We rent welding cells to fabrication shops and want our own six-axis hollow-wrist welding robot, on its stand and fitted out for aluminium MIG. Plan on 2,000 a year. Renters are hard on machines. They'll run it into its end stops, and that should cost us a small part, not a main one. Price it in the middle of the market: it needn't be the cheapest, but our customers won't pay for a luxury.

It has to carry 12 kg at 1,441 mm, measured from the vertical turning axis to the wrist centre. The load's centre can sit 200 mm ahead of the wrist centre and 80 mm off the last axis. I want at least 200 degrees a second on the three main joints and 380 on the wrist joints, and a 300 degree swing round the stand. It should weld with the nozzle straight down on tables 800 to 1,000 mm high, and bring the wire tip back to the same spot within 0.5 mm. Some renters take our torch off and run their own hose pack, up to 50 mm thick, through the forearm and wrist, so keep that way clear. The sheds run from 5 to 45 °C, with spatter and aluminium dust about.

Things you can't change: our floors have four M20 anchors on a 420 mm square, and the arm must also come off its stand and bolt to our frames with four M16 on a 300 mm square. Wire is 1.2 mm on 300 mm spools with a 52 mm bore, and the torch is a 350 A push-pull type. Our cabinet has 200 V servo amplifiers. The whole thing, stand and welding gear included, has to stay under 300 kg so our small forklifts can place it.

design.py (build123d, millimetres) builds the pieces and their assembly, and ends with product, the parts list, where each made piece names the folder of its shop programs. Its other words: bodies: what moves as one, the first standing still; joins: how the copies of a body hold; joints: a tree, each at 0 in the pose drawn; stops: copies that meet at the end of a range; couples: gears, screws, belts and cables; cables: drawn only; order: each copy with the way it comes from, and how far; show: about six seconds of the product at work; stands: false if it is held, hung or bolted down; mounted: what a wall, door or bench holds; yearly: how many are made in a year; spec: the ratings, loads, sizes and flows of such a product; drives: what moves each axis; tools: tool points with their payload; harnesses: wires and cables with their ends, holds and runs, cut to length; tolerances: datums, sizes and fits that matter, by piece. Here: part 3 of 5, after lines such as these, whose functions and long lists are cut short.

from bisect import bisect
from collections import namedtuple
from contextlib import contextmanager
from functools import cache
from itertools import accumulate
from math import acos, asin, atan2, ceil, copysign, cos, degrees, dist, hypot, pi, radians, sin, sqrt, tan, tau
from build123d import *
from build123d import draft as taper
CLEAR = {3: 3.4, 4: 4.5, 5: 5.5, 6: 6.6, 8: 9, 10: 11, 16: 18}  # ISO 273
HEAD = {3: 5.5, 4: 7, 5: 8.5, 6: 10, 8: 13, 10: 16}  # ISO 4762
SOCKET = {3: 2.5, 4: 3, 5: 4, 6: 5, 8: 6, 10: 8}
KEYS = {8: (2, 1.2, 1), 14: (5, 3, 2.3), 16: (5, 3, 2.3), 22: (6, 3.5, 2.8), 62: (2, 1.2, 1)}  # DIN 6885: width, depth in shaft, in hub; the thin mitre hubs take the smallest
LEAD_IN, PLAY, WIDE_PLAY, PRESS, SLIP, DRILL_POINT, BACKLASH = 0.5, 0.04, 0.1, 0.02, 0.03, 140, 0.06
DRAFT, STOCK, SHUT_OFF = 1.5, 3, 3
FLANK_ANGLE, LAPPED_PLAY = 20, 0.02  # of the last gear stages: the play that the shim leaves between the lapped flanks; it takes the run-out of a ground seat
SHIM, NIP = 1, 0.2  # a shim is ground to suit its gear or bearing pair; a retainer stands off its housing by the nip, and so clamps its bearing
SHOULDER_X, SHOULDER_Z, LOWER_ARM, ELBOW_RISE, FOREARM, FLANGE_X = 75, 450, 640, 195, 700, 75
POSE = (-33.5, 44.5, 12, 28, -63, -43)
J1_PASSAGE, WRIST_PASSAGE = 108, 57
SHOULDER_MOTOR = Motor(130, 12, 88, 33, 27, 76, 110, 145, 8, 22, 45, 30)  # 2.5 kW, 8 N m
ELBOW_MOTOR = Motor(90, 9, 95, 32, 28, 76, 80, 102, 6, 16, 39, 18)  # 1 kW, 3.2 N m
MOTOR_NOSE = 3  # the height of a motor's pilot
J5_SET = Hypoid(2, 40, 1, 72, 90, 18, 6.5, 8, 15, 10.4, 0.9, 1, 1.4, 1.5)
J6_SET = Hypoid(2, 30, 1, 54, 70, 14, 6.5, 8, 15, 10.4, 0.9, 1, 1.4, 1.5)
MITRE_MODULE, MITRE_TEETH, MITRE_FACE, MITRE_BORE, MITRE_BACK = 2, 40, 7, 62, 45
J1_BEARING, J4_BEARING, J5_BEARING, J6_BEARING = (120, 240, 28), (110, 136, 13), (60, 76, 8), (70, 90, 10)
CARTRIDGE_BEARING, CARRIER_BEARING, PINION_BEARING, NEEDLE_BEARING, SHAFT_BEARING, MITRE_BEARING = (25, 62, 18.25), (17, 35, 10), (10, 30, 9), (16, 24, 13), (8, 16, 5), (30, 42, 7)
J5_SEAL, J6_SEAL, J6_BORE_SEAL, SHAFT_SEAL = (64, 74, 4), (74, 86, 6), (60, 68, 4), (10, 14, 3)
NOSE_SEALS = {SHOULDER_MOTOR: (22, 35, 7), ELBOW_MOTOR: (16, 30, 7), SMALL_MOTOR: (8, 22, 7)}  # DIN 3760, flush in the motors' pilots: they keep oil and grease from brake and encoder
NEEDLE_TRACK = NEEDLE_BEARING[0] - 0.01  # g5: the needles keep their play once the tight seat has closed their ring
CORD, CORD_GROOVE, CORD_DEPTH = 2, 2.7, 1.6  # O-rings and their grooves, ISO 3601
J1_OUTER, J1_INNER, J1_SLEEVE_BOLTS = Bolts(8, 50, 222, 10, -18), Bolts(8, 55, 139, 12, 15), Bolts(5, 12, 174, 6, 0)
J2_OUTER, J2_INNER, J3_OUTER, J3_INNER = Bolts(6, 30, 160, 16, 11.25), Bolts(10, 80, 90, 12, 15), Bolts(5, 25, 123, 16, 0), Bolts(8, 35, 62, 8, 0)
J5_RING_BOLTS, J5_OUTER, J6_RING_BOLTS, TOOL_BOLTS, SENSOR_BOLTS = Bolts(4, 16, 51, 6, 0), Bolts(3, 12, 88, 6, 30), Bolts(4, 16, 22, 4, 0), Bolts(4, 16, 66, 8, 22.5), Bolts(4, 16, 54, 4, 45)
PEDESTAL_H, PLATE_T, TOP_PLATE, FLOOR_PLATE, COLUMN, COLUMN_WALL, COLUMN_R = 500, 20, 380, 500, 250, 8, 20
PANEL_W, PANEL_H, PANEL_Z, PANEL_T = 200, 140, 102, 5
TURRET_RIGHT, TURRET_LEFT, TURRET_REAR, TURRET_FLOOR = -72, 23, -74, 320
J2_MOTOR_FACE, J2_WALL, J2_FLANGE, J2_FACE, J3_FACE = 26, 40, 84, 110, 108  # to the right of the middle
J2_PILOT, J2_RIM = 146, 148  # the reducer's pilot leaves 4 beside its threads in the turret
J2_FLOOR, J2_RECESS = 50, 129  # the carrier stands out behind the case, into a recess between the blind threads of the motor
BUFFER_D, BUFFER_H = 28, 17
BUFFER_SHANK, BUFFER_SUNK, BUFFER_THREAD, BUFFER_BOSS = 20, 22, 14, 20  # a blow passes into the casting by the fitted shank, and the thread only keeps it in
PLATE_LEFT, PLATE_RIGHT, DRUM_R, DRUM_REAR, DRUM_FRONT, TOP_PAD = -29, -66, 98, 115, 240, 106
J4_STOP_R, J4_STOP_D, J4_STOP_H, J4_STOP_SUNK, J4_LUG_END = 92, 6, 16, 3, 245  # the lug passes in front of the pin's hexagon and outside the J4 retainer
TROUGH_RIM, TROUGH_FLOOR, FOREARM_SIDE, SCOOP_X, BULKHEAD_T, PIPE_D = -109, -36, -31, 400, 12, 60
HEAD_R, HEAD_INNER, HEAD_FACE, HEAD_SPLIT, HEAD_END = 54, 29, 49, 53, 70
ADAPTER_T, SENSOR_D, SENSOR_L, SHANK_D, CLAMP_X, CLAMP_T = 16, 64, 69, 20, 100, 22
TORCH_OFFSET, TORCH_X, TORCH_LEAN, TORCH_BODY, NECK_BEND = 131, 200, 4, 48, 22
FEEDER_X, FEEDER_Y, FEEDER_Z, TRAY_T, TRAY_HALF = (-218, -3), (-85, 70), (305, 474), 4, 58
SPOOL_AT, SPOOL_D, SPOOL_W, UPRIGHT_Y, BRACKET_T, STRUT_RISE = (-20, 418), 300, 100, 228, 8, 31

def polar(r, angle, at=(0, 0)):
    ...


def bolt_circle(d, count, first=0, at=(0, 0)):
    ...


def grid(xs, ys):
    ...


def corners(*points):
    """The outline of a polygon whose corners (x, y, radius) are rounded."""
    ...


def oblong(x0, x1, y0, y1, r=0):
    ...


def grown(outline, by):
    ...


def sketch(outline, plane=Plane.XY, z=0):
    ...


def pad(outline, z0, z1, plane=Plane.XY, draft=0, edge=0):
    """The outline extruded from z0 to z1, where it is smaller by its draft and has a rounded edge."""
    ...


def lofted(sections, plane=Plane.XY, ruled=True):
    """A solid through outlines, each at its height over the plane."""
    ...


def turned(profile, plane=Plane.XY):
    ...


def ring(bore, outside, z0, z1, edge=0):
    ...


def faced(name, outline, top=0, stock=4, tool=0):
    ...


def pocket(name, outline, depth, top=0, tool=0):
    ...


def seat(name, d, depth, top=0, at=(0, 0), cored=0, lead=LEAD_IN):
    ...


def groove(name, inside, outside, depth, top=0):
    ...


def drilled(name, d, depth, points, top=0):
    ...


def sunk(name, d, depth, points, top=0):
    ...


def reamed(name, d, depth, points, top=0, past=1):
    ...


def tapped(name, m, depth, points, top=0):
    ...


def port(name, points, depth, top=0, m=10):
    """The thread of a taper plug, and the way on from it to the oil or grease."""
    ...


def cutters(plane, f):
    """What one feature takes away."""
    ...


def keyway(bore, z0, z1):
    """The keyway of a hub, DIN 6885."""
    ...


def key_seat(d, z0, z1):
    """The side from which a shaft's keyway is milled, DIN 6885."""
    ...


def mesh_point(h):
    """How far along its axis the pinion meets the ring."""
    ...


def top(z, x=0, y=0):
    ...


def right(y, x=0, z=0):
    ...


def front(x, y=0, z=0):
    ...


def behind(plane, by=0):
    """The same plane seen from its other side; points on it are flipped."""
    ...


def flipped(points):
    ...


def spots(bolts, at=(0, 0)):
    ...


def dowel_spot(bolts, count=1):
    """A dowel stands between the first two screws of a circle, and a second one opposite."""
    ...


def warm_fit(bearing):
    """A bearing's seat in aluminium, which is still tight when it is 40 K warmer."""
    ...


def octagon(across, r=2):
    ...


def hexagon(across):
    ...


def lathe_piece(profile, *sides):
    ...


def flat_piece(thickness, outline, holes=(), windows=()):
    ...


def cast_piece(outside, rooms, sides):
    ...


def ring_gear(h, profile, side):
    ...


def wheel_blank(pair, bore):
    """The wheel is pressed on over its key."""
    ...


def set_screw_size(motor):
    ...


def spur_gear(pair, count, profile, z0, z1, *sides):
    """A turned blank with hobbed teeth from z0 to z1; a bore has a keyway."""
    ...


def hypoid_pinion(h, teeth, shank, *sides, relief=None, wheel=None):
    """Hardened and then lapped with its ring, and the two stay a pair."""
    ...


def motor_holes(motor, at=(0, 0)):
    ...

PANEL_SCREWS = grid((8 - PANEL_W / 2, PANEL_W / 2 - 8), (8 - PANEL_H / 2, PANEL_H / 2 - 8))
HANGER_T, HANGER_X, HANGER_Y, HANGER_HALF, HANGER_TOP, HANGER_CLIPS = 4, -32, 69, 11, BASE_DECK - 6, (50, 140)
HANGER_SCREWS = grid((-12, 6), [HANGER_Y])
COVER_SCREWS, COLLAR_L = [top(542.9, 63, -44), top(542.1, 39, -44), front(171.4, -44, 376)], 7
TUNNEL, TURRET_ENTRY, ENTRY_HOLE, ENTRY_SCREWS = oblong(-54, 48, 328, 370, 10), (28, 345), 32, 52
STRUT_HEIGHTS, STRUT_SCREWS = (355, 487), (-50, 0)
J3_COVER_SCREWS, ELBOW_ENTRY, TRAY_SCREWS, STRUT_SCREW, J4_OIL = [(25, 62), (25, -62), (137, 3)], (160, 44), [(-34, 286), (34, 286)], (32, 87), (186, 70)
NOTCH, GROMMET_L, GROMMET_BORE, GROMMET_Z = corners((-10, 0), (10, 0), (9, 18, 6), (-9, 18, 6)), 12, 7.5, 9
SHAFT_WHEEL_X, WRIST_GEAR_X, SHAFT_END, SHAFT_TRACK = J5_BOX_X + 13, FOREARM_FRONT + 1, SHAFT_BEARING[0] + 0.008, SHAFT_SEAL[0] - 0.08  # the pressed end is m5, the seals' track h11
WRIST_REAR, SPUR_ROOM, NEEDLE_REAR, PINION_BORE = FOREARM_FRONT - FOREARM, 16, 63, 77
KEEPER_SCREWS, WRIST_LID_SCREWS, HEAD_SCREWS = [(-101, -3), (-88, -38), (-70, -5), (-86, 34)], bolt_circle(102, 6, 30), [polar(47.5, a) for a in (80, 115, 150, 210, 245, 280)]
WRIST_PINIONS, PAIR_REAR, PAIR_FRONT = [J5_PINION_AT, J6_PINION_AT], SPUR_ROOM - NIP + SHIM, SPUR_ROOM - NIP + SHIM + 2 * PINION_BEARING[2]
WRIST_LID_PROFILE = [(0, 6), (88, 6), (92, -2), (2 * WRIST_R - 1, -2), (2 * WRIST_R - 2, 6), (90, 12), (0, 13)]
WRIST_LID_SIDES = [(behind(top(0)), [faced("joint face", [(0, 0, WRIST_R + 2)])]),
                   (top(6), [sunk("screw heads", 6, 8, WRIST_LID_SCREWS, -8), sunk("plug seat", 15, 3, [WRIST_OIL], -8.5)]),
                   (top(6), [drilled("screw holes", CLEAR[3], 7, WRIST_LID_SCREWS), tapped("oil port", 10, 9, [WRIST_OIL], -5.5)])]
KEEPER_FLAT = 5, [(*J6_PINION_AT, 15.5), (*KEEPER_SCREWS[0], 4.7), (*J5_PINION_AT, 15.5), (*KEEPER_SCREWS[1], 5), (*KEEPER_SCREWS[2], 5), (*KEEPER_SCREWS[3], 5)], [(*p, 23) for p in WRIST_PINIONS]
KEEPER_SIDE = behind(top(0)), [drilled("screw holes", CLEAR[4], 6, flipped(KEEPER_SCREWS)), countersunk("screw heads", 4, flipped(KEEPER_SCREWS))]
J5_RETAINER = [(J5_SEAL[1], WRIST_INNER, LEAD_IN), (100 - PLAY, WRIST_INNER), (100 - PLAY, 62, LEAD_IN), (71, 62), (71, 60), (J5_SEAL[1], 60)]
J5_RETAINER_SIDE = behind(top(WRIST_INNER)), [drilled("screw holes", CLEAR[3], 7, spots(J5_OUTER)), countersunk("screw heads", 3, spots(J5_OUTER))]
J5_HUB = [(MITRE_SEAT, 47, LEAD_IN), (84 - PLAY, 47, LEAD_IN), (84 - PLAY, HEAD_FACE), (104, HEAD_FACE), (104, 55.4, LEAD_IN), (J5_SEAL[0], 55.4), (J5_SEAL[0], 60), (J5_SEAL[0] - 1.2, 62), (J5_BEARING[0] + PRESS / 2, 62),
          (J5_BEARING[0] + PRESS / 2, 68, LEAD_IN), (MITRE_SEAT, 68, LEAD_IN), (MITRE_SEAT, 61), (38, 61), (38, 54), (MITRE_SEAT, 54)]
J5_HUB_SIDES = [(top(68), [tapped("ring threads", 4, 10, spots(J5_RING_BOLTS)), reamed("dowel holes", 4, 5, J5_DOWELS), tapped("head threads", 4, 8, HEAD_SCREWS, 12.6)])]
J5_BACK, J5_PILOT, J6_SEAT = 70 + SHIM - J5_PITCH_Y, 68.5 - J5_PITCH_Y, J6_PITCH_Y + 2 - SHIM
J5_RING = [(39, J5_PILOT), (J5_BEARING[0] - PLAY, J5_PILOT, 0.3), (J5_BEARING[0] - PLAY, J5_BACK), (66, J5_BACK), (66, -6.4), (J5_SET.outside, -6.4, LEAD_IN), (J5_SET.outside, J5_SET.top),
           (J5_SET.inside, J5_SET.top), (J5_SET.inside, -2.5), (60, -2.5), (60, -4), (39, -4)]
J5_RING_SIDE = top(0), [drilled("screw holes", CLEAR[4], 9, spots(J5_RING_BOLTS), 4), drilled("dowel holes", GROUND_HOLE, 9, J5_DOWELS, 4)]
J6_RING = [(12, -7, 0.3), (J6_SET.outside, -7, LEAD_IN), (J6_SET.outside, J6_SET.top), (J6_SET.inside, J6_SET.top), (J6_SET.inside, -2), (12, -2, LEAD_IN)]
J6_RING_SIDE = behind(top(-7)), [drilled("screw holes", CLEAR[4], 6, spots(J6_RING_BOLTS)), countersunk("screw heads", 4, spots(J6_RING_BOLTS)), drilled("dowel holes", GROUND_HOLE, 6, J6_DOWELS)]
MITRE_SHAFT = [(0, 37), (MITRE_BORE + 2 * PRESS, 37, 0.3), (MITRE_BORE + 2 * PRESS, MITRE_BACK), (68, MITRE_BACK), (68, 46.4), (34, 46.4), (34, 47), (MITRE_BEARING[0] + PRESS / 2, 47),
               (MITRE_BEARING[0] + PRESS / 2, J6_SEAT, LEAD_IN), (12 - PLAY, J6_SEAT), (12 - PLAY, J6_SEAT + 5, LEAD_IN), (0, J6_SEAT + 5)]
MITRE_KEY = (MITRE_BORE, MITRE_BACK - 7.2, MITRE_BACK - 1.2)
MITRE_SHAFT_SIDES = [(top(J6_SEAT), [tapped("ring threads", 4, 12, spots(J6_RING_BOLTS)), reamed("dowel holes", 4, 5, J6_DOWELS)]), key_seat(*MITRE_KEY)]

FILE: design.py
MITRE_SPACER = ring(MITRE_BEARING[0] + 0.1, 34, 68, J6_SEAT, 0.3)  # ground to the length that preloads its two bearings
TOOL_FLANGE = [(WRIST_PASSAGE, 26, 0.3), (J6_BORE_SEAL[0] - 1.4, 26), (J6_BORE_SEAL[0], 28.4), (J6_BORE_SEAL[0], 32.8), (MITRE_BORE + 2 * PRESS, 32.8, 0.3), (MITRE_BORE + 2 * PRESS, MITRE_BACK),
               (68, MITRE_BACK, LEAD_IN), (68, 52), (J6_BEARING[0] + PRESS / 2, 52, 0.3), (J6_BEARING[0] + PRESS / 2, 60), (J6_SEAL[0] - 1.2, 60), (J6_SEAL[0], 62.5),
               (J6_SEAL[0], FLANGE_X, LEAD_IN), (WRIST_PASSAGE, FLANGE_X, LEAD_IN)]
FLANGE_RELIEF = (66.4, 69, 50, 52)
TOOL_FLANGE_SIDES = [(top(FLANGE_X), [tapped("tool threads", 4, 8, spots(TOOL_BOLTS)), reamed("dowel hole", 4, 6, dowel_spot(TOOL_BOLTS))]), key_seat(*MITRE_KEY)]
J6_HOUSING = corners((-49, -52, 8), (30, -52, 4), (49, -28, 4), (49, 28, 4), (30, 52, 4), (-49, 52, 8))
J6_HOUSING_SCREWS = grid((-29, 29), (-42, 42))
J6_HOUSING_SIDES = [(behind(top(HEAD_SPLIT + NIP)), [seat("bearing seat", warm_fit(J6_BEARING), 7 - NIP), seat("shoulder", 83, 5, 6, lead=0), drilled("screw holes", CLEAR[4], 18, J6_HOUSING_SCREWS)]),
                    (top(HEAD_END), [seat("seal seat", J6_SEAL[1], 7), sunk("screw heads", 7.5, 5, J6_HOUSING_SCREWS)])]
HEAD_PORTS = [Plane((43, 41, 38.1), (1, 0, 0), (0, 24, 19)), Plane((43, 41, -38.1), (1, 0, 0), (0, 24, -19)), top(HEAD_R - 0.3, 27, -40)]
HEAD_SIDES = [(right(-HEAD_FACE), [faced("hub face", oblong(-58, 60, -58, 58)), seat("gear pocket", 84, 12.6), groove("room for the teeth", 66, 83.6, 3, 12.6), drilled("screw holes", CLEAR[4], 21, HEAD_SCREWS)]),
              (front(HEAD_SPLIT), [faced("joint face", oblong(-54, 54, -58, 58), stock=5), seat("bearing pilot", J6_BEARING[1] + SLIP, 3), seat("gear pocket", 84, 17.5, 3, lead=0),
                                   seat("passage", J6_BORE_SEAL[0] + 1, 11, 20, lead=0), seat("seal seat", J6_BORE_SEAL[1], 5, 20.5, cored=J6_BORE_SEAL[0], lead=0.3), tapped("housing threads", 4, 10, J6_HOUSING_SCREWS)]),
              (behind(right(-HEAD_INNER)), [sunk("screw heads", 7.5, 5, flipped(HEAD_SCREWS), -1)]),
              *[(plane, [*port("oil port", [(0, 0)], deep, -0.5)]) for plane, deep in zip(HEAD_PORTS, (17, 17, 27))]]


@cache
def head_outside():
    side, x1 = right(0), HEAD_SPLIT + 4
    with BuildPart() as p:
        add(pad([(0, 0, HEAD_R), (x1 - 3, 3 - HEAD_R, 3), (x1 - 3, HEAD_R - 3, 3)], HEAD_INNER, HEAD_FACE + 2, side, DRAFT))
        add(lofted([(HEAD_INNER, oblong(23, x1, -HEAD_R, HEAD_R, 3)), (-30, oblong(24.5, x1 - 1.5, -52, 52, 3)), (-49, oblong(25, x1 - 2, -28, 28, 3))], side))
        for z in (-36, 36):
            add(lofted([(y, oblong(x, 36, z - half, z + half, 2)) for y, x, half in ((HEAD_INNER, -12, 6), (17, 12, 5.5), (-4, 25, 5))], side))
    return p.part


def make_wrist_head():
    return cast_piece(head_outside(), [], HEAD_SIDES)


def wrist_pinion_sizes(h):
    """The teeth, shank, key and thread relief of a wrist pinion, measured back from its mesh."""
    face = round(-WRIST_REAR - mesh_point(h), 2)
    track, journal, nut = NEEDLE_TRACK, PINION_BEARING[0] + PRESS / 2, face - PAIR_REAR
    shank = [(track, 12.5), (track, face - PAIR_FRONT, 0.3), (journal, face - PAIR_FRONT), (journal, nut - 2), (10, nut - 2), (10, face - 9, 0.3), (SHAFT_END, face - 9), (SHAFT_END, face - 1, 0.3), (0, face - 1)]
    return (-5.5, 6), shank, (8, face - 8, face - 2), (8.8, 11, nut - 2, nut)


def make_wrist_pinion(h):
    """The needles run on its hardened shank, and a matched pair behind them takes the thrust."""
    teeth, shank, key, relief = wrist_pinion_sizes(h)
    return hypoid_pinion(h, teeth, shank, key_seat(*key), relief=relief)


def make_wrist_wheel(pair):
    return spur_gear(pair, pair.large, wheel_blank(pair, SHAFT_BEARING[0]), 0, pair.width)


def make_wrist_lid():
    return lathe_piece(WRIST_LID_PROFILE, *WRIST_LID_SIDES)


def make_bearing_keeper():
    return cast_piece(flat_piece(*KEEPER_FLAT), [], [KEEPER_SIDE])


def make_j5_retainer():
    return lathe_piece(J5_RETAINER, J5_RETAINER_SIDE)


def make_j5_hub():
    return lathe_piece(J5_HUB, *J5_HUB_SIDES)


def make_j5_ring():
    return ring_gear(J5_SET, J5_RING, J5_RING_SIDE)


def make_j6_ring():
    return ring_gear(J6_SET, J6_RING, J6_RING_SIDE)


def make_mitre_shaft():
    return lathe_piece(MITRE_SHAFT, *MITRE_SHAFT_SIDES)


def make_mitre_spacer():
    return lathe_piece(MITRE_SPACER)


def make_tool_flange():
    return cast_piece(turned(TOOL_FLANGE), [turned(ring(*FLANGE_RELIEF))], TOOL_FLANGE_SIDES)


def make_j6_housing():
    return cast_piece(pad(J6_HOUSING, HEAD_SPLIT + NIP, HEAD_END), [], J6_HOUSING_SIDES)


MITRE_R = MITRE_MODULE * MITRE_TEETH / 2
MITRE_CONE, MITRE_TIP, MITRE_ROOT = MITRE_R * sqrt(2), 0.8 * MITRE_MODULE, -1.1 * MITRE_MODULE  # stub teeth
MITRE_TOE = 1 - MITRE_FACE / MITRE_CONE


def on_cone(size, up):
    """The diameter and height of a point this far over the pitch cone; size is 1 at the heel of the teeth."""
    return 2 * size * (MITRE_R + up / sqrt(2)), size * (MITRE_R - up / sqrt(2))


MITRE_BLANK = [(MITRE_BORE, 37, 0.3), (66.4, 37), on_cone(MITRE_TOE, MITRE_TIP), on_cone(1, MITRE_TIP), (on_cone(1, MITRE_TIP)[0], 39.4), (76, 42.5), (76, MITRE_BACK - SHIM, 0.3), (MITRE_BORE, MITRE_BACK - SHIM, 0.3)]


def mitre_half_gap(up):
    """Half the width of a gap at the heel: the involute of the back cone."""
    base = MITRE_CONE * cos(radians(FLANK_ANGLE))
    involute = lambda r: sqrt(r * r / base ** 2 - 1) - acos(base / r)
    return (MITRE_CONE + up) * ((pi * MITRE_MODULE + LAPPED_PLAY) / 4 / MITRE_CONE + involute(MITRE_CONE + up) - involute(MITRE_CONE))


def mitre_gaps():
    """Straight bevel teeth that run to the wrist centre."""
    with BuildPart() as gap:
        for size in (MITRE_TOE - 0.02, 1.03):
            with BuildSketch(Plane((size * MITRE_R, 0, size * MITRE_R), (1, 0, -1), (-1, 0, -1))):
                with BuildLine():
                    flanks = [[(size * up, size * side * mitre_half_gap(up)) for up in (MITRE_ROOT, 0, -MITRE_ROOT)] for side in (-1, 1)]
                    for flank in flanks:
                        ThreePointArc(*flank)
                    for k in (0, 2):
                        Line(flanks[0][k], flanks[1][k])
                make_face()
        loft(ruled=True)
    return [gap.part.moved(Rot(0, 0, 360 * k / MITRE_TEETH)) for k in range(MITRE_TEETH)]


def make_mitre_gear():
    """Hardened and then lapped with its mate."""
    with BuildPart() as p:
        add(turned(MITRE_BLANK))
        add([keyway(MITRE_BORE, 36, MITRE_BACK), *mitre_gaps()], mode=Mode.SUBTRACT, clean=False)
    return p.part


# ---------------------------------------------------------------- connector panel
SOCKET_AT, BATTERY_AT, EARTH_AT, BOARD_AT = (52, 0), (-38, -22), (14, -46), (-32, 38)
SOCKET_SCREWS, BATTERY_SCREWS = grid((36, 68), (-51.5, 51.5)), grid((-74, -2), (-52, 8))
BOARD_W, BOARD_H, BOARD_T, STANDOFF = 100, 38, 1.6, 8
BOARD_HOLES = grid((-46, 46), (-15, 15))
BOARD_POSTS = [(BOARD_AT[0] + x, BOARD_AT[1] + y) for x, y in BOARD_HOLES]
BATTERY_LID_SCREWS = grid((-36, 36), [0])
PANEL_THREADS = [(p, 4) for p in SOCKET_SCREWS + BATTERY_SCREWS + [(BATTERY_AT[0] + x, BATTERY_AT[1]) for x, _ in BATTERY_LID_SCREWS]] + [(EARTH_AT, 5)] + [(p, 3) for p in BOARD_POSTS]
PANEL_FLAT = (PANEL_T, oblong(-PANEL_W / 2, PANEL_W / 2, -PANEL_H / 2, PANEL_H / 2, 6), [(*p, CLEAR[6]) for p in PANEL_SCREWS], [oblong(34, 70, -44, 44, 2), oblong(-68, -8, -52, 8, 6)])

def hanger(thread=0):
    """It hangs from the J1 sleeve, and its clips face the panel's window."""
    edge, bent = HANGER_X + 2 * HANGER_T, HANGER_TOP - 2 * HANGER_T
    web = [(edge, HANGER_HALF), (edge, -HANGER_HALF), (16, -HANGER_HALF, 3), (16, HANGER_HALF, 3)]
    return HANGER_T, web, [(x, 0, CLEAR[5]) for x, _ in HANGER_SCREWS], [(0, bent - 26, [(HANGER_HALF, bent - z, thread) for z in HANGER_CLIPS if thread])]


def make_cable_hanger():
    return bent_piece(*hanger(5))


def make_connector_panel():
    thickness, outline, holes, windows = PANEL_FLAT
    return flat_piece(thickness, outline, holes + [(*p, m) for p, m in PANEL_THREADS], windows)


def make_encoder_board():
    return flat_piece(BOARD_T, oblong(-BOARD_W / 2, BOARD_W / 2, -BOARD_H / 2, BOARD_H / 2), [(*p, 3.2) for p in BOARD_HOLES])


# ---------------------------------------------------------------- brackets of the welding equipment
# A bent sheet: thickness, the corners of its web, the web's holes, and its flanges (the corner that starts the edge, the straight length, holes along and up)
FEEDER_SCREWS, STRUT_BOLTS = grid((-170, -70), (-32, 32)), [(-45, 281), (-18, 281)]
TRAY_REAR = -186
TRAY_EDGE, TRAY_FRONT, TRAY_BENT = TRAY_HALF - 2 * TRAY_T, DRUM_REAR - 2 - 2 * TRAY_T, FEEDER_Z[0] - 2 * TRAY_T
TRAY = (TRAY_T, [(TRAY_REAR, -TRAY_EDGE), (97, -TRAY_EDGE), (97, -44), (TRAY_FRONT, -44), (TRAY_FRONT, 44), (97, 44), (97, TRAY_EDGE), (TRAY_REAR, TRAY_EDGE)], [(*p, CLEAR[6]) for p in FEEDER_SCREWS],
        [(0, 34, [(x - TRAY_REAR, TRAY_BENT - z, CLEAR[6]) for x, z in STRUT_BOLTS + grid((-160, -130, -100, 20, 50, 80), [281])]), (3, 22, [(y + 44, TRAY_BENT - z, CLEAR[6]) for y, z in TRAY_SCREWS]), (6, 34, [])])
STRUT = (TRAY_T, [(72, 75, 6), (DRUM_REAR - 2 * TRAY_T, 75), (DRUM_REAR - 2 * TRAY_T, 99), (-8, 294, 4), (-70, 294, 4)], [(*p, CLEAR[6]) for p in STRUT_BOLTS + [(-10, 242)]],
         [(1, 25, [(STRUT_SCREW[1] - 75, TRAY_HALF - 3 * TRAY_T - STRUT_SCREW[0], CLEAR[6])])])
LINER_AT = (-96, 320, 598)
UPRIGHT_FLAT = BRACKET_T, corners((-110, 376, 10), (60, 376, 10), (120, 440, 10), (-70, 646, 8), (-110, 646, 8)), [(*p, CLEAR[10]) for p in (SPOOL_AT, LINER_AT[::2])], [corners((-62, 462, 8), (60, 462, 8), (-62, 594, 8))]
STRUT_KNEE, STRUT_HEEL = 110, STRUT_SCREWS[0] - 13
STRUT_LIFT = (UPRIGHT_Y - STRUT_KNEE) * tan(radians(STRUT_RISE))
SPOOL_STRUT_FLAT = (BRACKET_T, corners((STRUT_HEEL, -13, 8), (STRUT_KNEE + 4, -13, 20), (UPRIGHT_Y, STRUT_LIFT - 15), (UPRIGHT_Y, STRUT_LIFT + 15), (STRUT_KNEE - 4, 13, 8), (STRUT_HEEL, 13, 8)),
                    [(y, 0, CLEAR[8]) for y in STRUT_SCREWS])
LINER_ARM, LINER_ARM_L, LINER_FLATS, LINER_REACH = 22, 106, 16, LINER_AT[1] - UPRIGHT_Y - BRACKET_T
LINER_ROD, LINER_FLAT = ring(0, LINER_ARM, 0, LINER_ARM_L, LEAD_IN), faced("flat", oblong(-16, 16, LINER_REACH - 13, LINER_ARM_L + 8, 6.5), tool=12)
LINER_ARM_SIDES = [(right(-LINER_FLATS / 2), [LINER_FLAT]), (behind(right(LINER_FLATS / 2)), [LINER_FLAT]), (right(-LINER_FLATS / 2), [tapped("coupling thread", 12, LINER_FLATS + 4, [(0, LINER_REACH)])]),
                   (top(LINER_ARM_L), [tapped("locking thread", 5, LINER_ARM_L - LINER_REACH - 3, [(0, 0)])]), (behind(top(0)), [tapped("mounting thread", 10, 25, [(0, 0)])])]
TORCH = Pos(TORCH_OFFSET, 0, TORCH_X) * Rot(0, -TORCH_LEAN, 0)
TORCH_SCREWS, BRACKET_SCREWS, BRACKET_HALF = (-88, 10), grid([-18], (-9, 9)), 17
ADAPTER = [(30, 0), (J6_SEAL[0] + PLAY, 0), (J6_SEAL[0] + PLAY, -3, LEAD_IN), (80, -3, LEAD_IN), (80, ADAPTER_T, 1), (30, ADAPTER_T, LEAD_IN)]
ADAPTER_SIDE = top(ADAPTER_T), [sunk("screw heads", 7.5, 6, spots(TOOL_BOLTS)), drilled("screw holes", CLEAR[4], 17, spots(TOOL_BOLTS)), tapped("sensor threads", 4, 12, spots(SENSOR_BOLTS)), reamed("dowel hole", 4, 17, dowel_spot(TOOL_BOLTS))]
CLAMP, CLAMP_SCREW = oblong(-27, 27, -20, 20, 6), (18, CLAMP_T / 2)
CLAMP_SIDES = [(top(CLAMP_T), [pocket("slit", oblong(5, 34, -3, 3, 2.6), CLAMP_T + 0.5), seat("shank bore", SHANK_D, CLAMP_T + 0.5), tapped("bracket threads", 6, CLAMP_T + 2, BRACKET_SCREWS)]),
               (behind(right(20)), [sunk("screw head", 11, 6.5, flipped([CLAMP_SCREW])), drilled("screw hole", CLEAR[6], 19, flipped([CLAMP_SCREW])), tapped("clamp thread", 6, 19, flipped([CLAMP_SCREW]), 23)])]


def on_torch(x, z, r=0):
    p = (TORCH * Pos(x, 0, z)).position
    return p.X, p.Z, r


BRACKET = corners((-27, CLAMP_X + CLAMP_T, 2), (52, CLAMP_X + CLAMP_T, 2), (62, 128, 9), on_torch(-34, -70, 9), on_torch(-34, -98, 2), on_torch(-TORCH_BODY / 2, -98, 1), on_torch(-TORCH_BODY / 2, 20, 1), on_torch(-34, 20, 2),
                  on_torch(-34, -12, 9), (58, 170, 9), (-27, 170, 2))
BRACKET_SIDE = top(170), [sunk("screw heads", 11, 20, BRACKET_SCREWS), drilled("screw holes", CLEAR[6], 50, BRACKET_SCREWS)]
WAIST = oblong(56, 94, 108, 206, 8.5)
BRACKET_FLANKS = (right(-BRACKET_HALF), [pocket("waist", WAIST, 4)]), (behind(right(BRACKET_HALF)), [pocket("waist", flipped(WAIST), 4), tapped("equipment thread", 6, 10, flipped([(30, 163)]))])
TORCH_SIDE = Plane(TORCH * front(-TORCH_BODY / 2).location), [drilled("torch holes", CLEAR[6], 11, grid([0], TORCH_SCREWS))]


def bent_piece(thickness, web, holes, flanges):
    with BuildPart() as p:
        add(flat_piece(thickness, corners(*web), holes))
        for k, length, flange_holes in flanges:
            a, b = Vector(web[k][:2]), Vector(web[(k + 1) % len(web)][:2])
            along, width = (b - a).normalized(), (b - a).length
            out = along.cross(Vector(0, 0, 1))
            revolve(sketch(oblong(0, width, 0, thickness), Plane(a, along, out)), Axis(a + (0, 0, 2 * thickness), -along), 90)
            add(flat_piece(thickness, corners((0, 0), (width, 0), (width, length, 3), (0, length, 3)), flange_holes).moved(Plane(a + out * thickness + (0, 0, 2 * thickness), along, out).location))
    return p.part


def make_feeder_tray():
    return bent_piece(*TRAY)


def make_feeder_strut():
    return bent_piece(*STRUT)


def make_spool_upright():
    return flat_piece(*UPRIGHT_FLAT)


def make_spool_strut():
    return flat_piece(*SPOOL_STRUT_FLAT)


def make_liner_arm():
    """Of insulating laminate: the coupling is live with the welding wire, and the bracket is earthed."""
    return lathe_piece(LINER_ROD, *LINER_ARM_SIDES)


def make_tool_adapter():
    return lathe_piece(ADAPTER, ADAPTER_SIDE)


def make_torch_clamp():
    return cast_piece(pad(CLAMP, 0, CLAMP_T), [], CLAMP_SIDES)


def make_torch_bracket():
    return cast_piece(pad(BRACKET, -BRACKET_HALF, BRACKET_HALF, right(0)), [], [*BRACKET_FLANKS, BRACKET_SIDE, TORCH_SIDE])


# ---------------------------------------------------------------- bought parts
def rod(d, z0, z1, at=(0, 0), plane=Plane.XY, edge=0):
    return pad([(*at, d / 2)], z0, z1, plane, edge=edge)


def bought_piece(bodies, hollows=()):
    with BuildPart() as p:
        for body in bodies:
            add(body)
        if hollows:
            add(list(hollows), mode=Mode.SUBTRACT)
    return p.part


def make_screw(m, length):
    return bought_piece([turned([(0, -length), (m, -length, 0.1 * m), (m, 0), (HEAD[m], 0), (HEAD[m], m, 0.1 * m), (0, m)])], [pad(hexagon(SOCKET[m]), 0.45 * m, m)])


def make_flat_screw(m, length):
    return bought_piece([turned([(0, -length), (m, -length, 0.1 * m), (m, -0.62 * m), (2.24 * m, 0), (0, 0)])], [pad(hexagon(SOCKET[m] - 0.5), -0.45 * m, 0)])


def make_set_screw(m, length):
    return bought_piece([turned([(0, -length), (m, -length, 0.12 * m), (m, 0), (0, 0)])], [pad(hexagon(m / 2), -0.4 * m, 0)])


def make_foot_bolt():
    return bought_piece([turned(ring(0, 16, -70, 0, 0.6)), pad(hexagon(24), 0, 10) & turned(ring(0, 28, 0, 10, 2))])


def make_nut(m, across, high):
    return bought_piece([pad(hexagon(across), 0, high) & turned(ring(0, across * 7 / 6, 0, high, across / 12))], [rod(m, 0, high)])


def make_nyloc_nut():
    return bought_piece([make_nut(6, 10, 5.2), turned([(6, 5.2), (9.4, 5.2), (8, 7), (6, 7)])])


def make_fitted_screw():
    return bought_piece([turned([(0, -69.5), (5, -69.5, 0.5), (5, -60), (6 - PRESS, -60, 0.2), (6 - PRESS, 0), (10, 0), (10, 4.5, 0.5), (0, 4.5)])], [pad(hexagon(3), 2, 4.5)])


def make_v_ring():
    """As it is before fitting: it is stretched over the pipe, and its lip bends against the lid."""
    return lathe_piece([(PIPE_D - 1.6, 2), (PIPE_D + 8, -0.3), (PIPE_D + 10, -0.3), (PIPE_D + 3, 2.5), (PIPE_D + 10, 3), (PIPE_D + 6, 7), (PIPE_D - 1.6, 7)])


def make_o_ring(bore):
    """For a spigot in this bore, as it is before fitting."""
    with BuildPart() as p:
        Torus((bore - CORD) / 2, CORD / 2)
    return p.part


def make_ring(bore, outside, width):
    return lathe_piece(ring(bore, outside, 0, width))


def make_locknut(m, outside, high):
    return bought_piece([turned(ring(m, outside, 0, high, 0.3))], [rod(3.5, 0, high, p) for p in bolt_circle(outside, 4)])


def make_dowel(d, length):
    return lathe_piece(ring(0, d, 0, length, 0.1 * d))


def make_diamond_pin(d, length):
    """A round shank, m6, and a head that is relieved to two lands on its Y axis."""
    rhombus, neck, shank = corners((0.42 * d, 0), (0, 0.63 * d), (-0.42 * d, 0), (0, -0.63 * d)), length / 2 - 0.5, d + 0.012
    return bought_piece([turned([(0, 0), (shank, 0, 0.1 * d), (shank, neck), (0, neck)]), turned([(0, neck), (d - SLIP, neck), (d - SLIP, length, 0.1 * d), (0, length)]) & pad(rhombus, neck, length)])


def make_key(width, length):
    return bought_piece([pad([(width / 2, 0, width / 2), (length - width / 2, 0, width / 2)], 0, width)])


def make_seal(bore, outside, width):
    """DIN 3760, as it is before fitting: the lip is under the shaft's size and the rim over the bore's."""
    lip, rim = bore - 0.6, outside + 0.3
    wall = min(3, 0.3 * (outside - bore))
    return lathe_piece([(lip, width * 0.4), (bore + wall, 0), (rim, 0, 0.3), (rim, width, 0.3), (outside - wall, width), (outside - wall, width * 0.3), (bore + wall + 1, width * 0.3), (bore + wall, width * 0.9), (lip, width * 0.7)])


def make_inner_ring(bore, outside, width):
    return lathe_piece(ring(bore, (bore + outside) / 2 - 0.1, 0, width, 0.3))


def make_outer_ring(bore, outside, width):
    return lathe_piece(ring((bore + outside) / 2, outside, 0, width, 0.3))


def make_needle_bearing(bore, outside, width):
    return lathe_piece(ring(bore + PRESS, outside, 0, width, 0.3))


def make_j1_inner_ring():
    return bought_piece([make_inner_ring(*J1_BEARING)], [*[rod(CLEAR[8], 0, 28, p) for p in spots(J1_INNER)], rod(8, 18, 28, dowel_spot(J1_INNER)[0])])


def make_j1_outer_ring():
    return bought_piece([make_outer_ring(*J1_BEARING)], [rod(CLEAR[8], 0, 28, p) for p in spots(J1_OUTER)])


def motor_sockets(m):
    """The mouths of a motor's power and encoder sockets, and their sizes; the plugs lie along the stator."""
    power, signal, y = (22, 18, 12) if m.square > 60 else (12, 9, 9)
    return ((m.square + power) / 2, -y, -m.flange - m.length, power), ((m.square + signal) / 2, y, -m.flange - m.length - m.brake, signal)


def make_motor_stator(m):
    flange = pad(oblong(*[-m.square / 2, m.square / 2] * 2, m.screw), -m.flange, 0)
    seal_seat = cutters(top(MOTOR_NOSE), seat("seal seat", *NOSE_SEALS[m][1:])) if m in NOSE_SEALS else []
    return bought_piece([flange, turned(ring(0, m.pilot - PLAY, -1, MOTOR_NOSE, LEAD_IN)), pad(octagon(m.square), -m.flange - m.length, -m.flange)],
                        [rod(m.shaft + 0.1, -m.flange - m.length, MOTOR_NOSE), rod(m.square * 0.55, 5 - m.length, -m.flange - 5), *[rod(CLEAR[m.screw], -m.flange, 0, p) for p in motor_holes(m)], *seal_seat])


def make_motor_rotor(m):
    width, deep, _ = KEYS[m.shaft]
    key = pad(oblong(0, m.shaft / 2 - deep + width, -width / 2, width / 2), m.reach - m.gear + 1, m.reach - 1)
    return bought_piece([rod(m.shaft, -m.flange - m.length - m.brake - 8, m.reach), rod(m.square * 0.55 - 1, 6 - m.length, -m.flange - 6), key], [rod(5, m.reach - 12, m.reach)] * (m in (SHOULDER_MOTOR, ELBOW_MOTOR)))


def make_motor_brake(m):
    x, y, z, size = motor_sockets(m)[0]
    return bought_piece([pad(octagon(m.square), z - m.brake, z), pad(oblong(0, x + size / 2, 2 * y + 1, -1, 3), z - m.brake + 4, z)], [rod(m.shaft + 0.1, z - m.brake, z)])


def make_motor_encoder(m):
    x, y, z, size = motor_sockets(m)[1]
    return bought_piece([pad(octagon(m.encoder, 4), z, z - m.cap, edge=2), pad(oblong(0, x + size / 2, 2, 2 * y - 2, 2), z - size, z)], [rod(m.shaft + 0.1, z - 9, z)])


J2_REDUCER_BACK, J2_SCREW_SEAT, INPUT_END = J2_WALL + 2, 48, 31
EYE = Plane((0, 89.5, (J2_FLANGE - TURRET_RIGHT) / 2), (0, 0, 1), (0, 1, 0))
J2_OUTLET, J3_OUTLET = behind(front(1 - J2_RIM / 2, 0, 100)), Plane((*polar(66, 191.25), 102), (0, 0, 1), (*polar(1, 191.25), 0))  # of the grease, beyond the cycloid discs


def grease_room(circle, d, back, z0, z1, across):
    return rod(across, z0, z1) + [rod(d, back, z0 + 1, p) for p in bolt_circle(circle, 3)]


def make_j2_reducer_case():
    profile = [(126, J2_FLOOR + 2), (J2_PILOT - WIDE_PLAY, J2_FLOOR + 2, 1), (J2_PILOT - WIDE_PLAY, -TURRET_RIGHT), (181, -TURRET_RIGHT), (181, J2_FLANGE, 1), (126, J2_FLANGE)]
    return lathe_piece(profile, (top(J2_FLANGE), [drilled("screw holes", CLEAR[6], 13, spots(J2_OUTER))]), (EYE, [sunk("eye seat", 16, 2, [(0, 0)], -2), sunk("eye thread", 8, 14, [(0, 0)])]))


def make_j2_reducer_carrier():
    profile = [(32, J2_REDUCER_BACK), (125.9, J2_REDUCER_BACK), (125.9, J2_FLANGE + 1), (J2_RIM, J2_FLANGE + 1, 1), (J2_RIM, J2_FACE, 1), (64 - PLAY, J2_FACE), (64 - PLAY, J2_FACE + 5, LEAD_IN), (0, J2_FACE + 5), (0, 109), (32, 109)]
    return bought_piece([lathe_piece(profile, (J2_OUTLET, port("grease outlet", [(0, 0)], 62, -1)))],
                        [*[rod(CLEAR[10], J2_SCREW_SEAT, J2_FACE, p) + rod(17, J2_REDUCER_BACK, J2_SCREW_SEAT, p) for p in spots(J2_INNER)], rod(8, J2_FACE - 9, J2_FACE, dowel_spot(J2_INNER)[0]),
                         grease_room(52, 10, J2_REDUCER_BACK, 96, 104, 66)])


def make_j3_reducer_case():
    profile = [(96, 70), (113, 70, 1), (113, 96), (133, 96, LEAD_IN), (133, J3_FACE), (94 - PLAY, J3_FACE), (94 - PLAY, J3_FACE + 4, LEAD_IN), (0, J3_FACE + 4), (0, 105), (96, 105)]
    return bought_piece([lathe_piece(profile, (J3_OUTLET, port("grease outlet", [(0, 0)], 20, -0.5, 6)))], [rod(CLEAR[5], 96, J3_FACE, p) for p in spots(J3_OUTER)])


def make_j3_reducer_carrier():
    return bought_piece([turned([(24, 64), (94 - PLAY, 64, LEAD_IN), (94 - PLAY, 71), (95.9, 71), (95.9, 100), (88, 100), (88, 104.9), (24, 104.9)])],
                        [*[rod(8, 64, 83, p) for p in spots(J3_INNER)], *[rod(8, 64, 73, p) for p in dowel_spot(J3_INNER, 2)], grease_room(29, 7, 64, 100, 105, 40), pad(oblong(-48, 48, -4, 4), 100, 105)])


def make_reducer_input(m, d):
    end = m.reach + INPUT_END
    return bought_piece([rod(d, 15, end)], [rod(m.shaft + SLIP, 15, m.reach), rod(CLEAR[5], 15, end), keyway(m.shaft, 15, m.reach - 1)])


def make_cover_collar():
    return lathe_piece([(CLEAR[4], -COLLAR_L), (6.5, -COLLAR_L), (6.5, 0), (9, 0), (9, 1), (CLEAR[4], 1)])


def make_air_port():
    return bought_piece([rod(10, -10, 0), pad(hexagon(16), 0, 6), turned(ring(0, 15, 6, 22, 1))], [rod(6, -10, 16)])


def make_oil_plug():
    return bought_piece([rod(10, -6, 0), turned(ring(0, 14, 0, 3, 0.4))], [pad(hexagon(5), -2, 3)])


def make_taper_plug(m):
    """Its thread is drawn straight"""
    return bought_piece([turned(ring(0, m, -0.5 * m, 0.1 * m, 0.4))], [pad(hexagon(m / 2), -0.3 * m, 0.1 * m)])


def make_breather():
    return bought_piece([rod(10, -7, 0), pad(hexagon(12), 0, 5), rod(11, 5, 12, edge=2)], [rod(4, -7, 9), rod(2, -6, 6, (0, 7), front(0))])


def make_grease_nipple():
    return bought_piece([turned([(0, -6.5), (6, -6.5, 0.4), (6, 4), (4, 5.5), (6.5, 7.5), (4, 10), (0, 10)]), pad(hexagon(7), 0, 3)], [rod(2, -6.5, 8)])


def make_eye_bolt():
    return bought_piece([rod(8, -12, 0), turned([(0, 0), (15, 0), (15, 4.5), (11, 7.5), (0, 7.5)]), Solid.make_torus(15, 3, front(0, 0, 20.5))])


def make_stop_buffer():
    return bought_piece([rod(12, -BUFFER_SUNK - BUFFER_THREAD, 0), turned(ring(0, BUFFER_SHANK - PLAY, -BUFFER_SUNK, 1, LEAD_IN)), rod(BUFFER_D, 0, BUFFER_H, edge=1.5)], [pad(hexagon(8), 10, BUFFER_H)])


def make_j4_stop_pin():
    return bought_piece([rod(8, -12, 0), pad(hexagon(13), 0, 6), rod(J4_STOP_D, 0, J4_STOP_H)])


def make_sealing_cap(d, high):
    return bought_piece([turned(ring(0, d, 0, high, 0.5))], [rod(d - 3, 0, high - 1.5)])


CONDUIT, ARM_BUNDLE, WRIST_BUNDLE, SMALL_BUNDLE = 20, 14, 10, 8


def make_cover_grommet():
    return bought_piece([pad(grown(NOTCH, 0.2), -GROMMET_L / 2, GROMMET_L / 2, right(0))], [rod(GROMMET_BORE, -GROMMET_L, GROMMET_L, (0, GROMMET_Z), right(0))])


def make_wrist_grommet():
    return lathe_piece(ring(WRIST_BUNDLE, 27.6, 0, 14, 1.5))


def clip_middle(d):
    return 0, d / 2 + 8, d / 2 + 2


def make_cable_clip(d):
    _, y, z = clip_middle(d)
    return bought_piece([pad(oblong(-6, 6, -6, y, 2), 0, 2), rod(d + 3.9, -6, 6, (y, z), front(0))], [rod(d, -7, 7, (y, z), front(0)), rod(CLEAR[5], 0, 2)])


PIPE_CLIP_X, PIPE_CLIP_EYE = 139, Plane(Pos(PIPE_D / 2 + 8) * Rot(0, 0, 10) * Rot(-80, 0, 0))  # the eye points outward, along the spiral


def make_pipe_clip():
    return bought_piece([rod(PIPE_D + 2, -5, 5), pad(oblong(PIPE_D / 2, PIPE_D / 2 + 5, -3, 2), -3, 3), rod(WRIST_BUNDLE + 2, -4, 4, plane=PIPE_CLIP_EYE)], [rod(PIPE_D, -9, 9), rod(WRIST_BUNDLE, -5, 5, plane=PIPE_CLIP_EYE)])


def make_cable_entry():
    ears = bolt_circle(ENTRY_SCREWS, 2)
    return bought_piece([pad([(*ears[0], 6), (0, 0.1, 20), (*ears[1], 6), (0, -0.1, 20)], 0, 4), turned([(0, 4), (32, 4), (28, 6), (0, 6)])], [rod(CONDUIT, 0, 6), *[rod(CLEAR[5], 0, 4, p) for p in ears]])


def make_base_socket():
    screws = [rod(CLEAR[4], 0, 4, (x - SOCKET_AT[0], y)) for x, y in SOCKET_SCREWS]
    return bought_piece([pad(oblong(-21.5, 21.5, -57, 57, 4), 0, 4), pad(oblong(-21, 21, -46, 46, 4), 4, 28), pad(oblong(-17, 17, -42, 42, 3), -18, 0), *[rod(8, -27, 27, (y, 18), front(0)) for y in (-28, 28)]],
                        [pad(oblong(-17.5, 17.5, -42.5, 42.5, 2), 14, 28), *screws])


CELL_SPOTS = grid((-13.6, 13.6), (-13.6, 13.6))


def make_battery_box():
    screws = [rod(CLEAR[4], 0, 3, (x - BATTERY_AT[0], y - BATTERY_AT[1])) for x, y in BATTERY_SCREWS]
    return bought_piece([pad(oblong(-41, 41, -35, 35, 4), 0, 3), pad(oblong(-29.5, 29.5, -29.5, 29.5, 7), -50, 0)], [*[rod(26.4, -47, 3, p) for p in CELL_SPOTS], *screws, *[rod(CLEAR[4], 0, 3, p) for p in BATTERY_LID_SCREWS]])


def make_battery_lid():
    return bought_piece([pad(oblong(-31, 31, -33, 33, 3), 0, 7, edge=2), pad(oblong(-41, 41, -12, 12, 4), 0, 5)], [rod(CLEAR[4], 0, 7, p) for p in BATTERY_LID_SCREWS])


def make_cell():
    return bought_piece([rod(26.2, 0, 48.5, edge=1), rod(7, 48.5, 50)])


def make_standoff():
    return bought_piece([pad(hexagon(5.5), 0, STANDOFF), rod(3, -4, 0)], [rod(3, 2, STANDOFF)])


FEED_LINE, FEEDER_SOCKETS, DOOR_Y, INLET_X = (28, 372), [(12, 325), (-22, 335)], 58, -244
FEEDER_SUPPLIES = (-25, -60, 10)  # current, gas, control
FEEDER_SECTION = corners((FEEDER_Y[0], FEEDER_Z[0], 4), (FEEDER_Y[1] - 8, FEEDER_Z[0], 3), (FEEDER_Y[1], 315, 3), (FEEDER_Y[1], 452, 3), (FEEDER_Y[1] - 16, FEEDER_Z[1], 3), (FEEDER_Y[0] + 12, FEEDER_Z[1], 3), (FEEDER_Y[0], 462, 3))
DOOR_ZONE = corners((DOOR_Y, 300), (80, 300), (80, 480), (8, 480), (8, 442), (DOOR_Y - 10, 442), (DOOR_Y, 430))
FEEDER_WINDOW = oblong(-188, -62, 346, 418, 5)


def door_catches():
    """The hinge and the latch bar of the feeder's door."""
    return [rod(10, FEEDER_X[0] + 20, FEEDER_X[1] - 20, p, front(0)) for p in ((5, 462), (DOOR_Y - 3, 330))]


def make_feeder():
    return bought_piece([pad(FEEDER_SECTION, *FEEDER_X, front(0)), rod(20, INLET_X, FEEDER_X[0], FEED_LINE, front(0)),
                         *[rod(26, FEEDER_X[0] - 16, FEEDER_X[0], (y, 335), front(0)) for y in FEEDER_SUPPLIES], *[rod(16, FEEDER_X[1], FEEDER_X[1] + 4, p, front(0)) for p in FEEDER_SOCKETS]],
                        [pad(DOOR_ZONE, *FEEDER_X, front(0)), *door_catches(), rod(12, INLET_X, INLET_X + 44, FEED_LINE, front(0)), rod(30, FEEDER_X[1] - 20, FEEDER_X[1], FEED_LINE, front(0)), *[rod(6, FEEDER_Z[0], FEEDER_Z[0] + 12, p) for p in FEEDER_SCREWS]])


def feeder_pane():
    return [pad(grown(FEEDER_WINDOW, lip), lip, 4, right(FEEDER_Y[1])) for lip in (0, 2)]


def make_feeder_door():
    door = pad(FEEDER_SECTION, *FEEDER_X, front(0)) & pad(DOOR_ZONE, *FEEDER_X, front(0))
    return bought_piece([door, *door_catches()], feeder_pane())


def make_feeder_window():
    return bought_piece([*feeder_pane(), pad(oblong(-136, -114, 326, 352, 5), 0, -8, right(FEEDER_Y[1]), edge=2)])


def make_signal_plug():
    return lathe_piece([(0, 0), (15, 0, 1), (15, 5), (12, 5), (12, 7), (15, 9), (15, 20), (19, 20, 1), (19, 30, 1), (13, 30), (13, 35, 0.5), (0, 35)])


def make_hose_plug():
    return lathe_piece([(0, -18), (30, -18), (30, 0), (56, 0), (56, 34, 3), (50, 34), (48, 110), (52, 110), (50, 138, 4), (0, 138)])


def make_liner_fitting():
    """The coils of its spring guard are drawn as rings"""
    coils = [(d, z + rise) for z in range(62, 130, 4) for d, rise in ((10, 0), (13.5, 0.8), (13.5, 2), (10, 2.8))]
    return bought_piece([turned([(3, -42), (8, -42), (8, -20), (12, -20), (12, 0), (16, 0), (16, 60), *coils, (10, 130), (3, 130)]), pad(hexagon(19), 0, 10) - rod(3, 0, 10)])


def make_spool_axle():
    return bought_piece([rod(44, 0, 2), rod(60, 2, 9), rod(25, 9, 112), rod(34, 112, 116)], [rod(10, 0, 26)])


def make_spool_hub():
    return lathe_piece([(25.2, 9), (90, 9), (90, 14), (51.8, 14), (51.8, 110), (50, 110), (50, 120), (40, 120), (40, 112), (25.2, 112)])


def make_wire_spool():
    return lathe_piece([(52, 0), (SPOOL_D, 0), (SPOOL_D, 4), (190, 4), (190, SPOOL_W - 4), (SPOOL_D, SPOOL_W - 4), (SPOOL_D, SPOOL_W), (150, SPOOL_W), (150, SPOOL_W - 4), (182, SPOOL_W - 4), (182, 4), (62, 4), (62, SPOOL_W), (52, SPOOL_W)])


def make_spool_case():
    return lathe_piece([(44.4, 0), (323.6, 0), (323.6, 7), (325.2, 8), (323, 12), (320, 12), (320, 2), (44.4, 2)])


def make_spool_lid():
    return bought_piece([turned([(326, 2), (329, 2), (329, 14), (322, 16), (318, 124, 4), (0, 124), (0, 122), (314, 122, 3), (318, 14), (320, 12), (325.6, 12), (325.6, 8.2), (324, 7.2), (324, 6)])],
                        [rod(16, -200, -100, (SPOOL_AT[0] - LINER_AT[0], LINER_AT[1] - UPRIGHT_Y - BRACKET_T), right(0))])


def make_collision_sensor():
    body = turned([(0, -2), (30 - PLAY, -2), (30 - PLAY, 0), (SENSOR_D, 0), (SENSOR_D, SENSOR_L - 12), (SENSOR_D + 3, SENSOR_L - 12), (SENSOR_D + 3, SENSOR_L, 1), (0, SENSOR_L)])
    flutes = [pad([(x, y, 4.2), (1.4 * x, 1.4 * y, 4.2)], 6, SENSOR_L) for x, y in spots(SENSOR_BOLTS)]
    label = Plane((0, 30, 0), (0, 0, 1), (0, 1, 0))
    return bought_piece([body, rod(10, 0, 48, (42, 0), Plane((0, 0, 0), (0, 0, 1), (*polar(1, -20), 0)))],
                        [*flutes, *[rod(CLEAR[4], 0, 6, p) for p in spots(SENSOR_BOLTS)], pad(oblong(4, 50, -20, 20), 0, 5, label), rod(7, -4, 0, (12, 0), label)])


def make_sensor_boot():
    z = CLAMP_X - ADAPTER_T
    return lathe_piece([(0, SENSOR_L), (54, SENSOR_L), (54, SENSOR_L + 4), (42, SENSOR_L + 8), (50, SENSOR_L + 11), (50, z), (SHANK_D - 0.02, z), (SHANK_D - 0.02, z + CLAMP_T - 1, 1), (0, z + CLAMP_T - 1)])


def torch_section(by=0):
    half = TORCH_BODY / 2
    return grown(corners((-half, -17, 2), (-17, -half, 2), (13, -half, 2), (half, -13, 2), (half, 13, 2), (13, half, 2), (-17, half, 2), (-half, 17, 2)), by)


def torch_hole(z):
    return rod(6, -TORCH_BODY / 2, 14 - TORCH_BODY / 2, (0, z), front(0))


TORCH_BAND = (-98, -80)


def make_torch_body():
    return bought_piece([pad(torch_section(), TORCH_BAND[1], 0), pad(torch_section(-1.5), *TORCH_BAND), pad(torch_section(-0.5), -142, TORCH_BAND[0]), rod(42, -160, -142), rod(14, -TORCH_BODY / 2 - 7, 0, (2, -89), right(0))],
                        [torch_hole(TORCH_SCREWS[0])])


def make_torch_band():
    return bought_piece([pad(torch_section(), *TORCH_BAND)], [make_torch_body(), torch_hole(TORCH_SCREWS[0])])


def make_torch_collar():
    half = TORCH_BODY / 2
    return bought_piece([pad(oblong(-half, 20, -21, 21, 8), 0, 20)], [torch_hole(TORCH_SCREWS[1])])


def make_torch_nut():
    return lathe_piece([(18, 34), (44, 34, 2), (44, 60, 2), (24, 60), (24, 66), (18, 66)])


NECK_STRAIGHT, NECK_R, NOZZLE_L = 130, 90, 76
NOZZLE = Pos(-NECK_R, 0, NECK_STRAIGHT) * Rot(0, -NECK_BEND, 0) * Pos(NECK_R, 0, 18)


def make_torch_neck():
    with BuildPart() as p:
        add([rod(36, 20, 34), rod(18, 34, NECK_STRAIGHT)])
        revolve(sketch([(0, 0, 9)], z=NECK_STRAIGHT), Axis((-NECK_R, 0, NECK_STRAIGHT), (0, -1, 0)), NECK_BEND)
        add(turned([(0, -18), (18, -18), (18, 20), (12, 24), (12, 44), (7, 46), (6, NOZZLE_L - 2), (0, NOZZLE_L - 2)]).moved(NOZZLE))
    return p.part


def make_gas_nozzle():
    return lathe_piece([(18, 0), (24, 0, 1), (24, 14), (22, 15), (25, 17), (25, 26), (23, 27), (23, 56), (18, NOZZLE_L), (15, NOZZLE_L), (18, 56)])


# ---------------------------------------------------------------- the links as the arm stands
BASE = Pos(0, 0, PEDESTAL_H) * Rot(0, 0, -90)
TURRET = BASE * Rot(0, 0, POSE[0])
ARM = TURRET * Pos(SHOULDER_X, 0, SHOULDER_Z) * Rot(0, POSE[1], 0)
DRUM = ARM * Pos(0, 0, LOWER_ARM) * Rot(0, -POSE[2], 0)
FORE = DRUM * Pos(0, 0, ELBOW_RISE) * Rot(POSE[3], 0, 0)
WRIST = FORE * Pos(FOREARM, 0, 0)
HAND = WRIST * Rot(0, -POSE[4], 0)
FLANGE = HAND * Rot(POSE[5], 0, 0) * front(0).location
TOOL = FLANGE * Pos(0, 0, FLANGE_X)
OVER = Rot(0, 180, 0)

PLACES, BODIES, JOINS, JOINTS, COUPLES, MOTORS, CLIPS, STEPS = {}, {"base": []}, [], [], [], {}, {}, [[]]


def at(frame, x=0, y=0, z=0):
    return [round(v, 4) for v in (frame * Pos(x, y, z)).position]


def way(frame, x=0, y=0, z=1):
    return [round(v, 7) for v in ((frame * Pos(x, y, z)).position - frame.position).normalized()]


def up(frame, z):
    return frame * Pos(0, 0, z)


def place(piece, body, *frames):
    """Adds copies of a piece to a body, and gives their names."""
    before = len(PLACES.setdefault(piece, []))
    PLACES[piece] += frames
    names = [f"{piece}-{before + k + 1}" for k in range(len(frames))]
    BODIES.setdefault(body, []).extend(names)
    return names


def step(names, frame, travel, **words):
    """The next step of assembly: the copies come from the frame's +Z, or from its -Z if travel is negative."""
    STEPS[-1].append({"put": names, "from": way(frame, z=travel), "travel": abs(travel), **words})


def fit(piece, body, frame, travel, join=None, to=None):
    step(names := place(piece, body, frame), frame, travel)
    JOINS.extend([[names[0], to, join]] * bool(join))
    return names[0]


def dogleg(names, *moves):
    """A step whose way out is several straight moves, each along a frame's Z."""
    STEPS[-1].append({"put": names, "path": [[round(travel * v, 4) for v in way(frame)] for frame, travel in moves]})


def screws(m, length, body, frame, points=((0, 0),), kind="Screw", travel=0, then=None):
    """Screws are set with a sealing thread lock, and flanges that hold oil with a liquid gasket; neither is drawn"""
    names = place(f"{kind} M{m}x{length}", body, *[frame * Pos(*p) for p in points])
    dogleg(names, (frame, travel), then) if then else step(names, frame, travel or length + 2)
    return names


def bolt(bolts, body, frame, over=False, **words):
    screws(bolts.m, bolts.length, body, frame * OVER if over else frame, flipped(spots(bolts)) if over else spots(bolts), **words)


def dowels(d, length, body, frame, points, into):
    """An m6 pin is driven into its H7 hole; both are drawn at the nominal size"""
    for p in points:
        fit(f"Dowel {d}x{length}", body, frame * Pos(*p, -length / 2), length, "press", into)


def diamond_pins(body, frame, points, into):
    """Where a pilot centres a flange, the pin only sets its turn: the shank is driven in with the head's lands across the radius"""
    for x, y in points:
        fit("Diamond pin 8x16", body, frame * Pos(x, y, -8) * Rot(0, 0, degrees(atan2(y, x))), 16, "press", into)


def key(body, frame, shaft, d, z0, z1):
    """A key is driven into its P9 keyway and shut in by the hub; both are drawn at the nominal size"""
    width, deep, _ = KEYS[d]
    fit(f"Key {width}x{z1 - z0:.0f}", body, frame * key_seat(d, z0, z1)[0].location * Pos(z0, 0, -deep), 8, "press", shaft)


def bearing(name, turning, standing, frame, travel, shaft, housing):
    """Both rings are pressed; a floating bearing, which slides on its journal, names no shaft."""
    step(rings := place(name + " inner ring", turning, frame) + place(name + " outer ring", standing, frame), frame, travel)
    JOINS.extend([copy, seat, "press"] for copy, seat in zip(rings, (shaft, housing)) if seat)


@contextmanager
def bench(name):
    """What is built aside, to be fitted as one."""
    STEPS.append([])
    yield
    steps = STEPS.pop()
    STEPS[-1].append({"group": name, "steps": steps})


def hinge(name, on, frame, moves=None, **words):
    JOINTS.append({"name": name, "type": "hinge", "on": on, "moves": moves or name, "at": at(frame), "axis": way(frame), **words})


def couple(follows, drive, ratio, *between, **words):
    COUPLES.append({"follows": follows, "drive": drive, "ratio": ratio, "between": list(between), **words})


def bearing_to(frame, point):
    """The angle at which a point lies about a frame's Z."""
    p = (frame.inverse() * Pos(*point)).position
    return degrees(atan2(p.Y, p.X))


def hypoid_mesh(h, housing, gear):
    """Where the pinion stands, turned into mesh with its ring; housing is the ring's frame with X toward the pinion's tail."""
    turn = bearing_to(housing, at(gear, 100)) * h.teeth / h.starts
    return housing * Plane((mesh_point(h), h.hand * h.offset, h.height), (0, 0, -1), (1, 0, 0)).location * Rot(0, 0, turn)


def sense(a, b):
    return round(Vector(way(a)).dot(Vector(way(b))))

def spur_mesh(pair, wheel, shaft):
    """The small gear's shaft, turned into mesh with the wheel."""
    phase = bearing_to(wheel, at(shaft)) * pair.large / 360
    return shaft * Rot(0, 0, bearing_to(shaft, at(wheel)) - (0.5 - sense(wheel, shaft) * phase) * 360 / pair.small)


def servo(axis, size, motor, body, frame, rotor):
    """A servomotor with its brake, encoder and the seal in its nose, as it is delivered."""
    parts = [place(f"{size} motor {part}", f"{axis} rotor" if part == "rotor" else body, rotor if part == "rotor" else frame)[0] for part in ("stator", "rotor", "brake", "encoder")]
    step(parts, frame, -40)
    if motor in NOSE_SEALS:
        fit(f"{size} motor seal", body, up(frame, MOTOR_NOSE - NOSE_SEALS[motor][2]), 60, "press", parts[0])
    hinge(f"{axis} rotor", body, up(frame, -motor.flange))
    MOTORS[axis] = parts, motor, frame


def keyed_gear(gear, body, frame, travel, motor):
    name, m = fit(gear, body, frame, travel), set_screw_size(motor)
    screws(m, m, body, frame * right(-motor.shaft / 2 - m, 0, 1 - m).location, kind="Set screw")
    return name


def geared_servo(axis, size, motor, body, frame, gear, pair, wheel_frame, wheel, driven, sealed_in=None):
    """A shaft that runs under oil gets its seal ahead of key and gear; the motor's pilot presses it into its seat, and backs it."""
    rotor = spur_mesh(pair, wheel_frame, frame)
    with bench(axis + " motor"):
        servo(axis, size, motor, body, frame, rotor)
        if sealed_in:
            fit(f"{axis} motor seal", body, up(frame, MOTOR_NOSE), 40, "press", sealed_in)
        small = keyed_gear(gear, f"{axis} rotor", up(rotor, motor.reach - motor.gear), 40, motor)
    couple(f"{axis} rotor", driven, -sense(wheel_frame, frame) * pair.large / pair.small, small, wheel)


def motor_screws(motor, length, body, frame, then=None):
    screws(motor.screw, length, body, up(frame, -motor.flange) * OVER, motor_holes(motor), travel=motor.length + motor.brake + motor.cap + length + 2, then=then)


def clip(name, d, body, frame, travel=24, lift=0):
    """It is closed round the laid bundle; lift is how far it lies below the opening that it comes through."""
    copy, = place(f"Cable clip {d}", body, frame)
    dogleg([copy], (frame, 24), (BASE, lift), (frame, travel)) if lift else step([copy], frame, travel)
    CLIPS[name] = {"by": copy, "at": at(frame, *clip_middle(d)), "along": way(frame, 1, 0, 0), "after": copy}
    screws(5, 10, body, up(frame, 2), travel=travel)
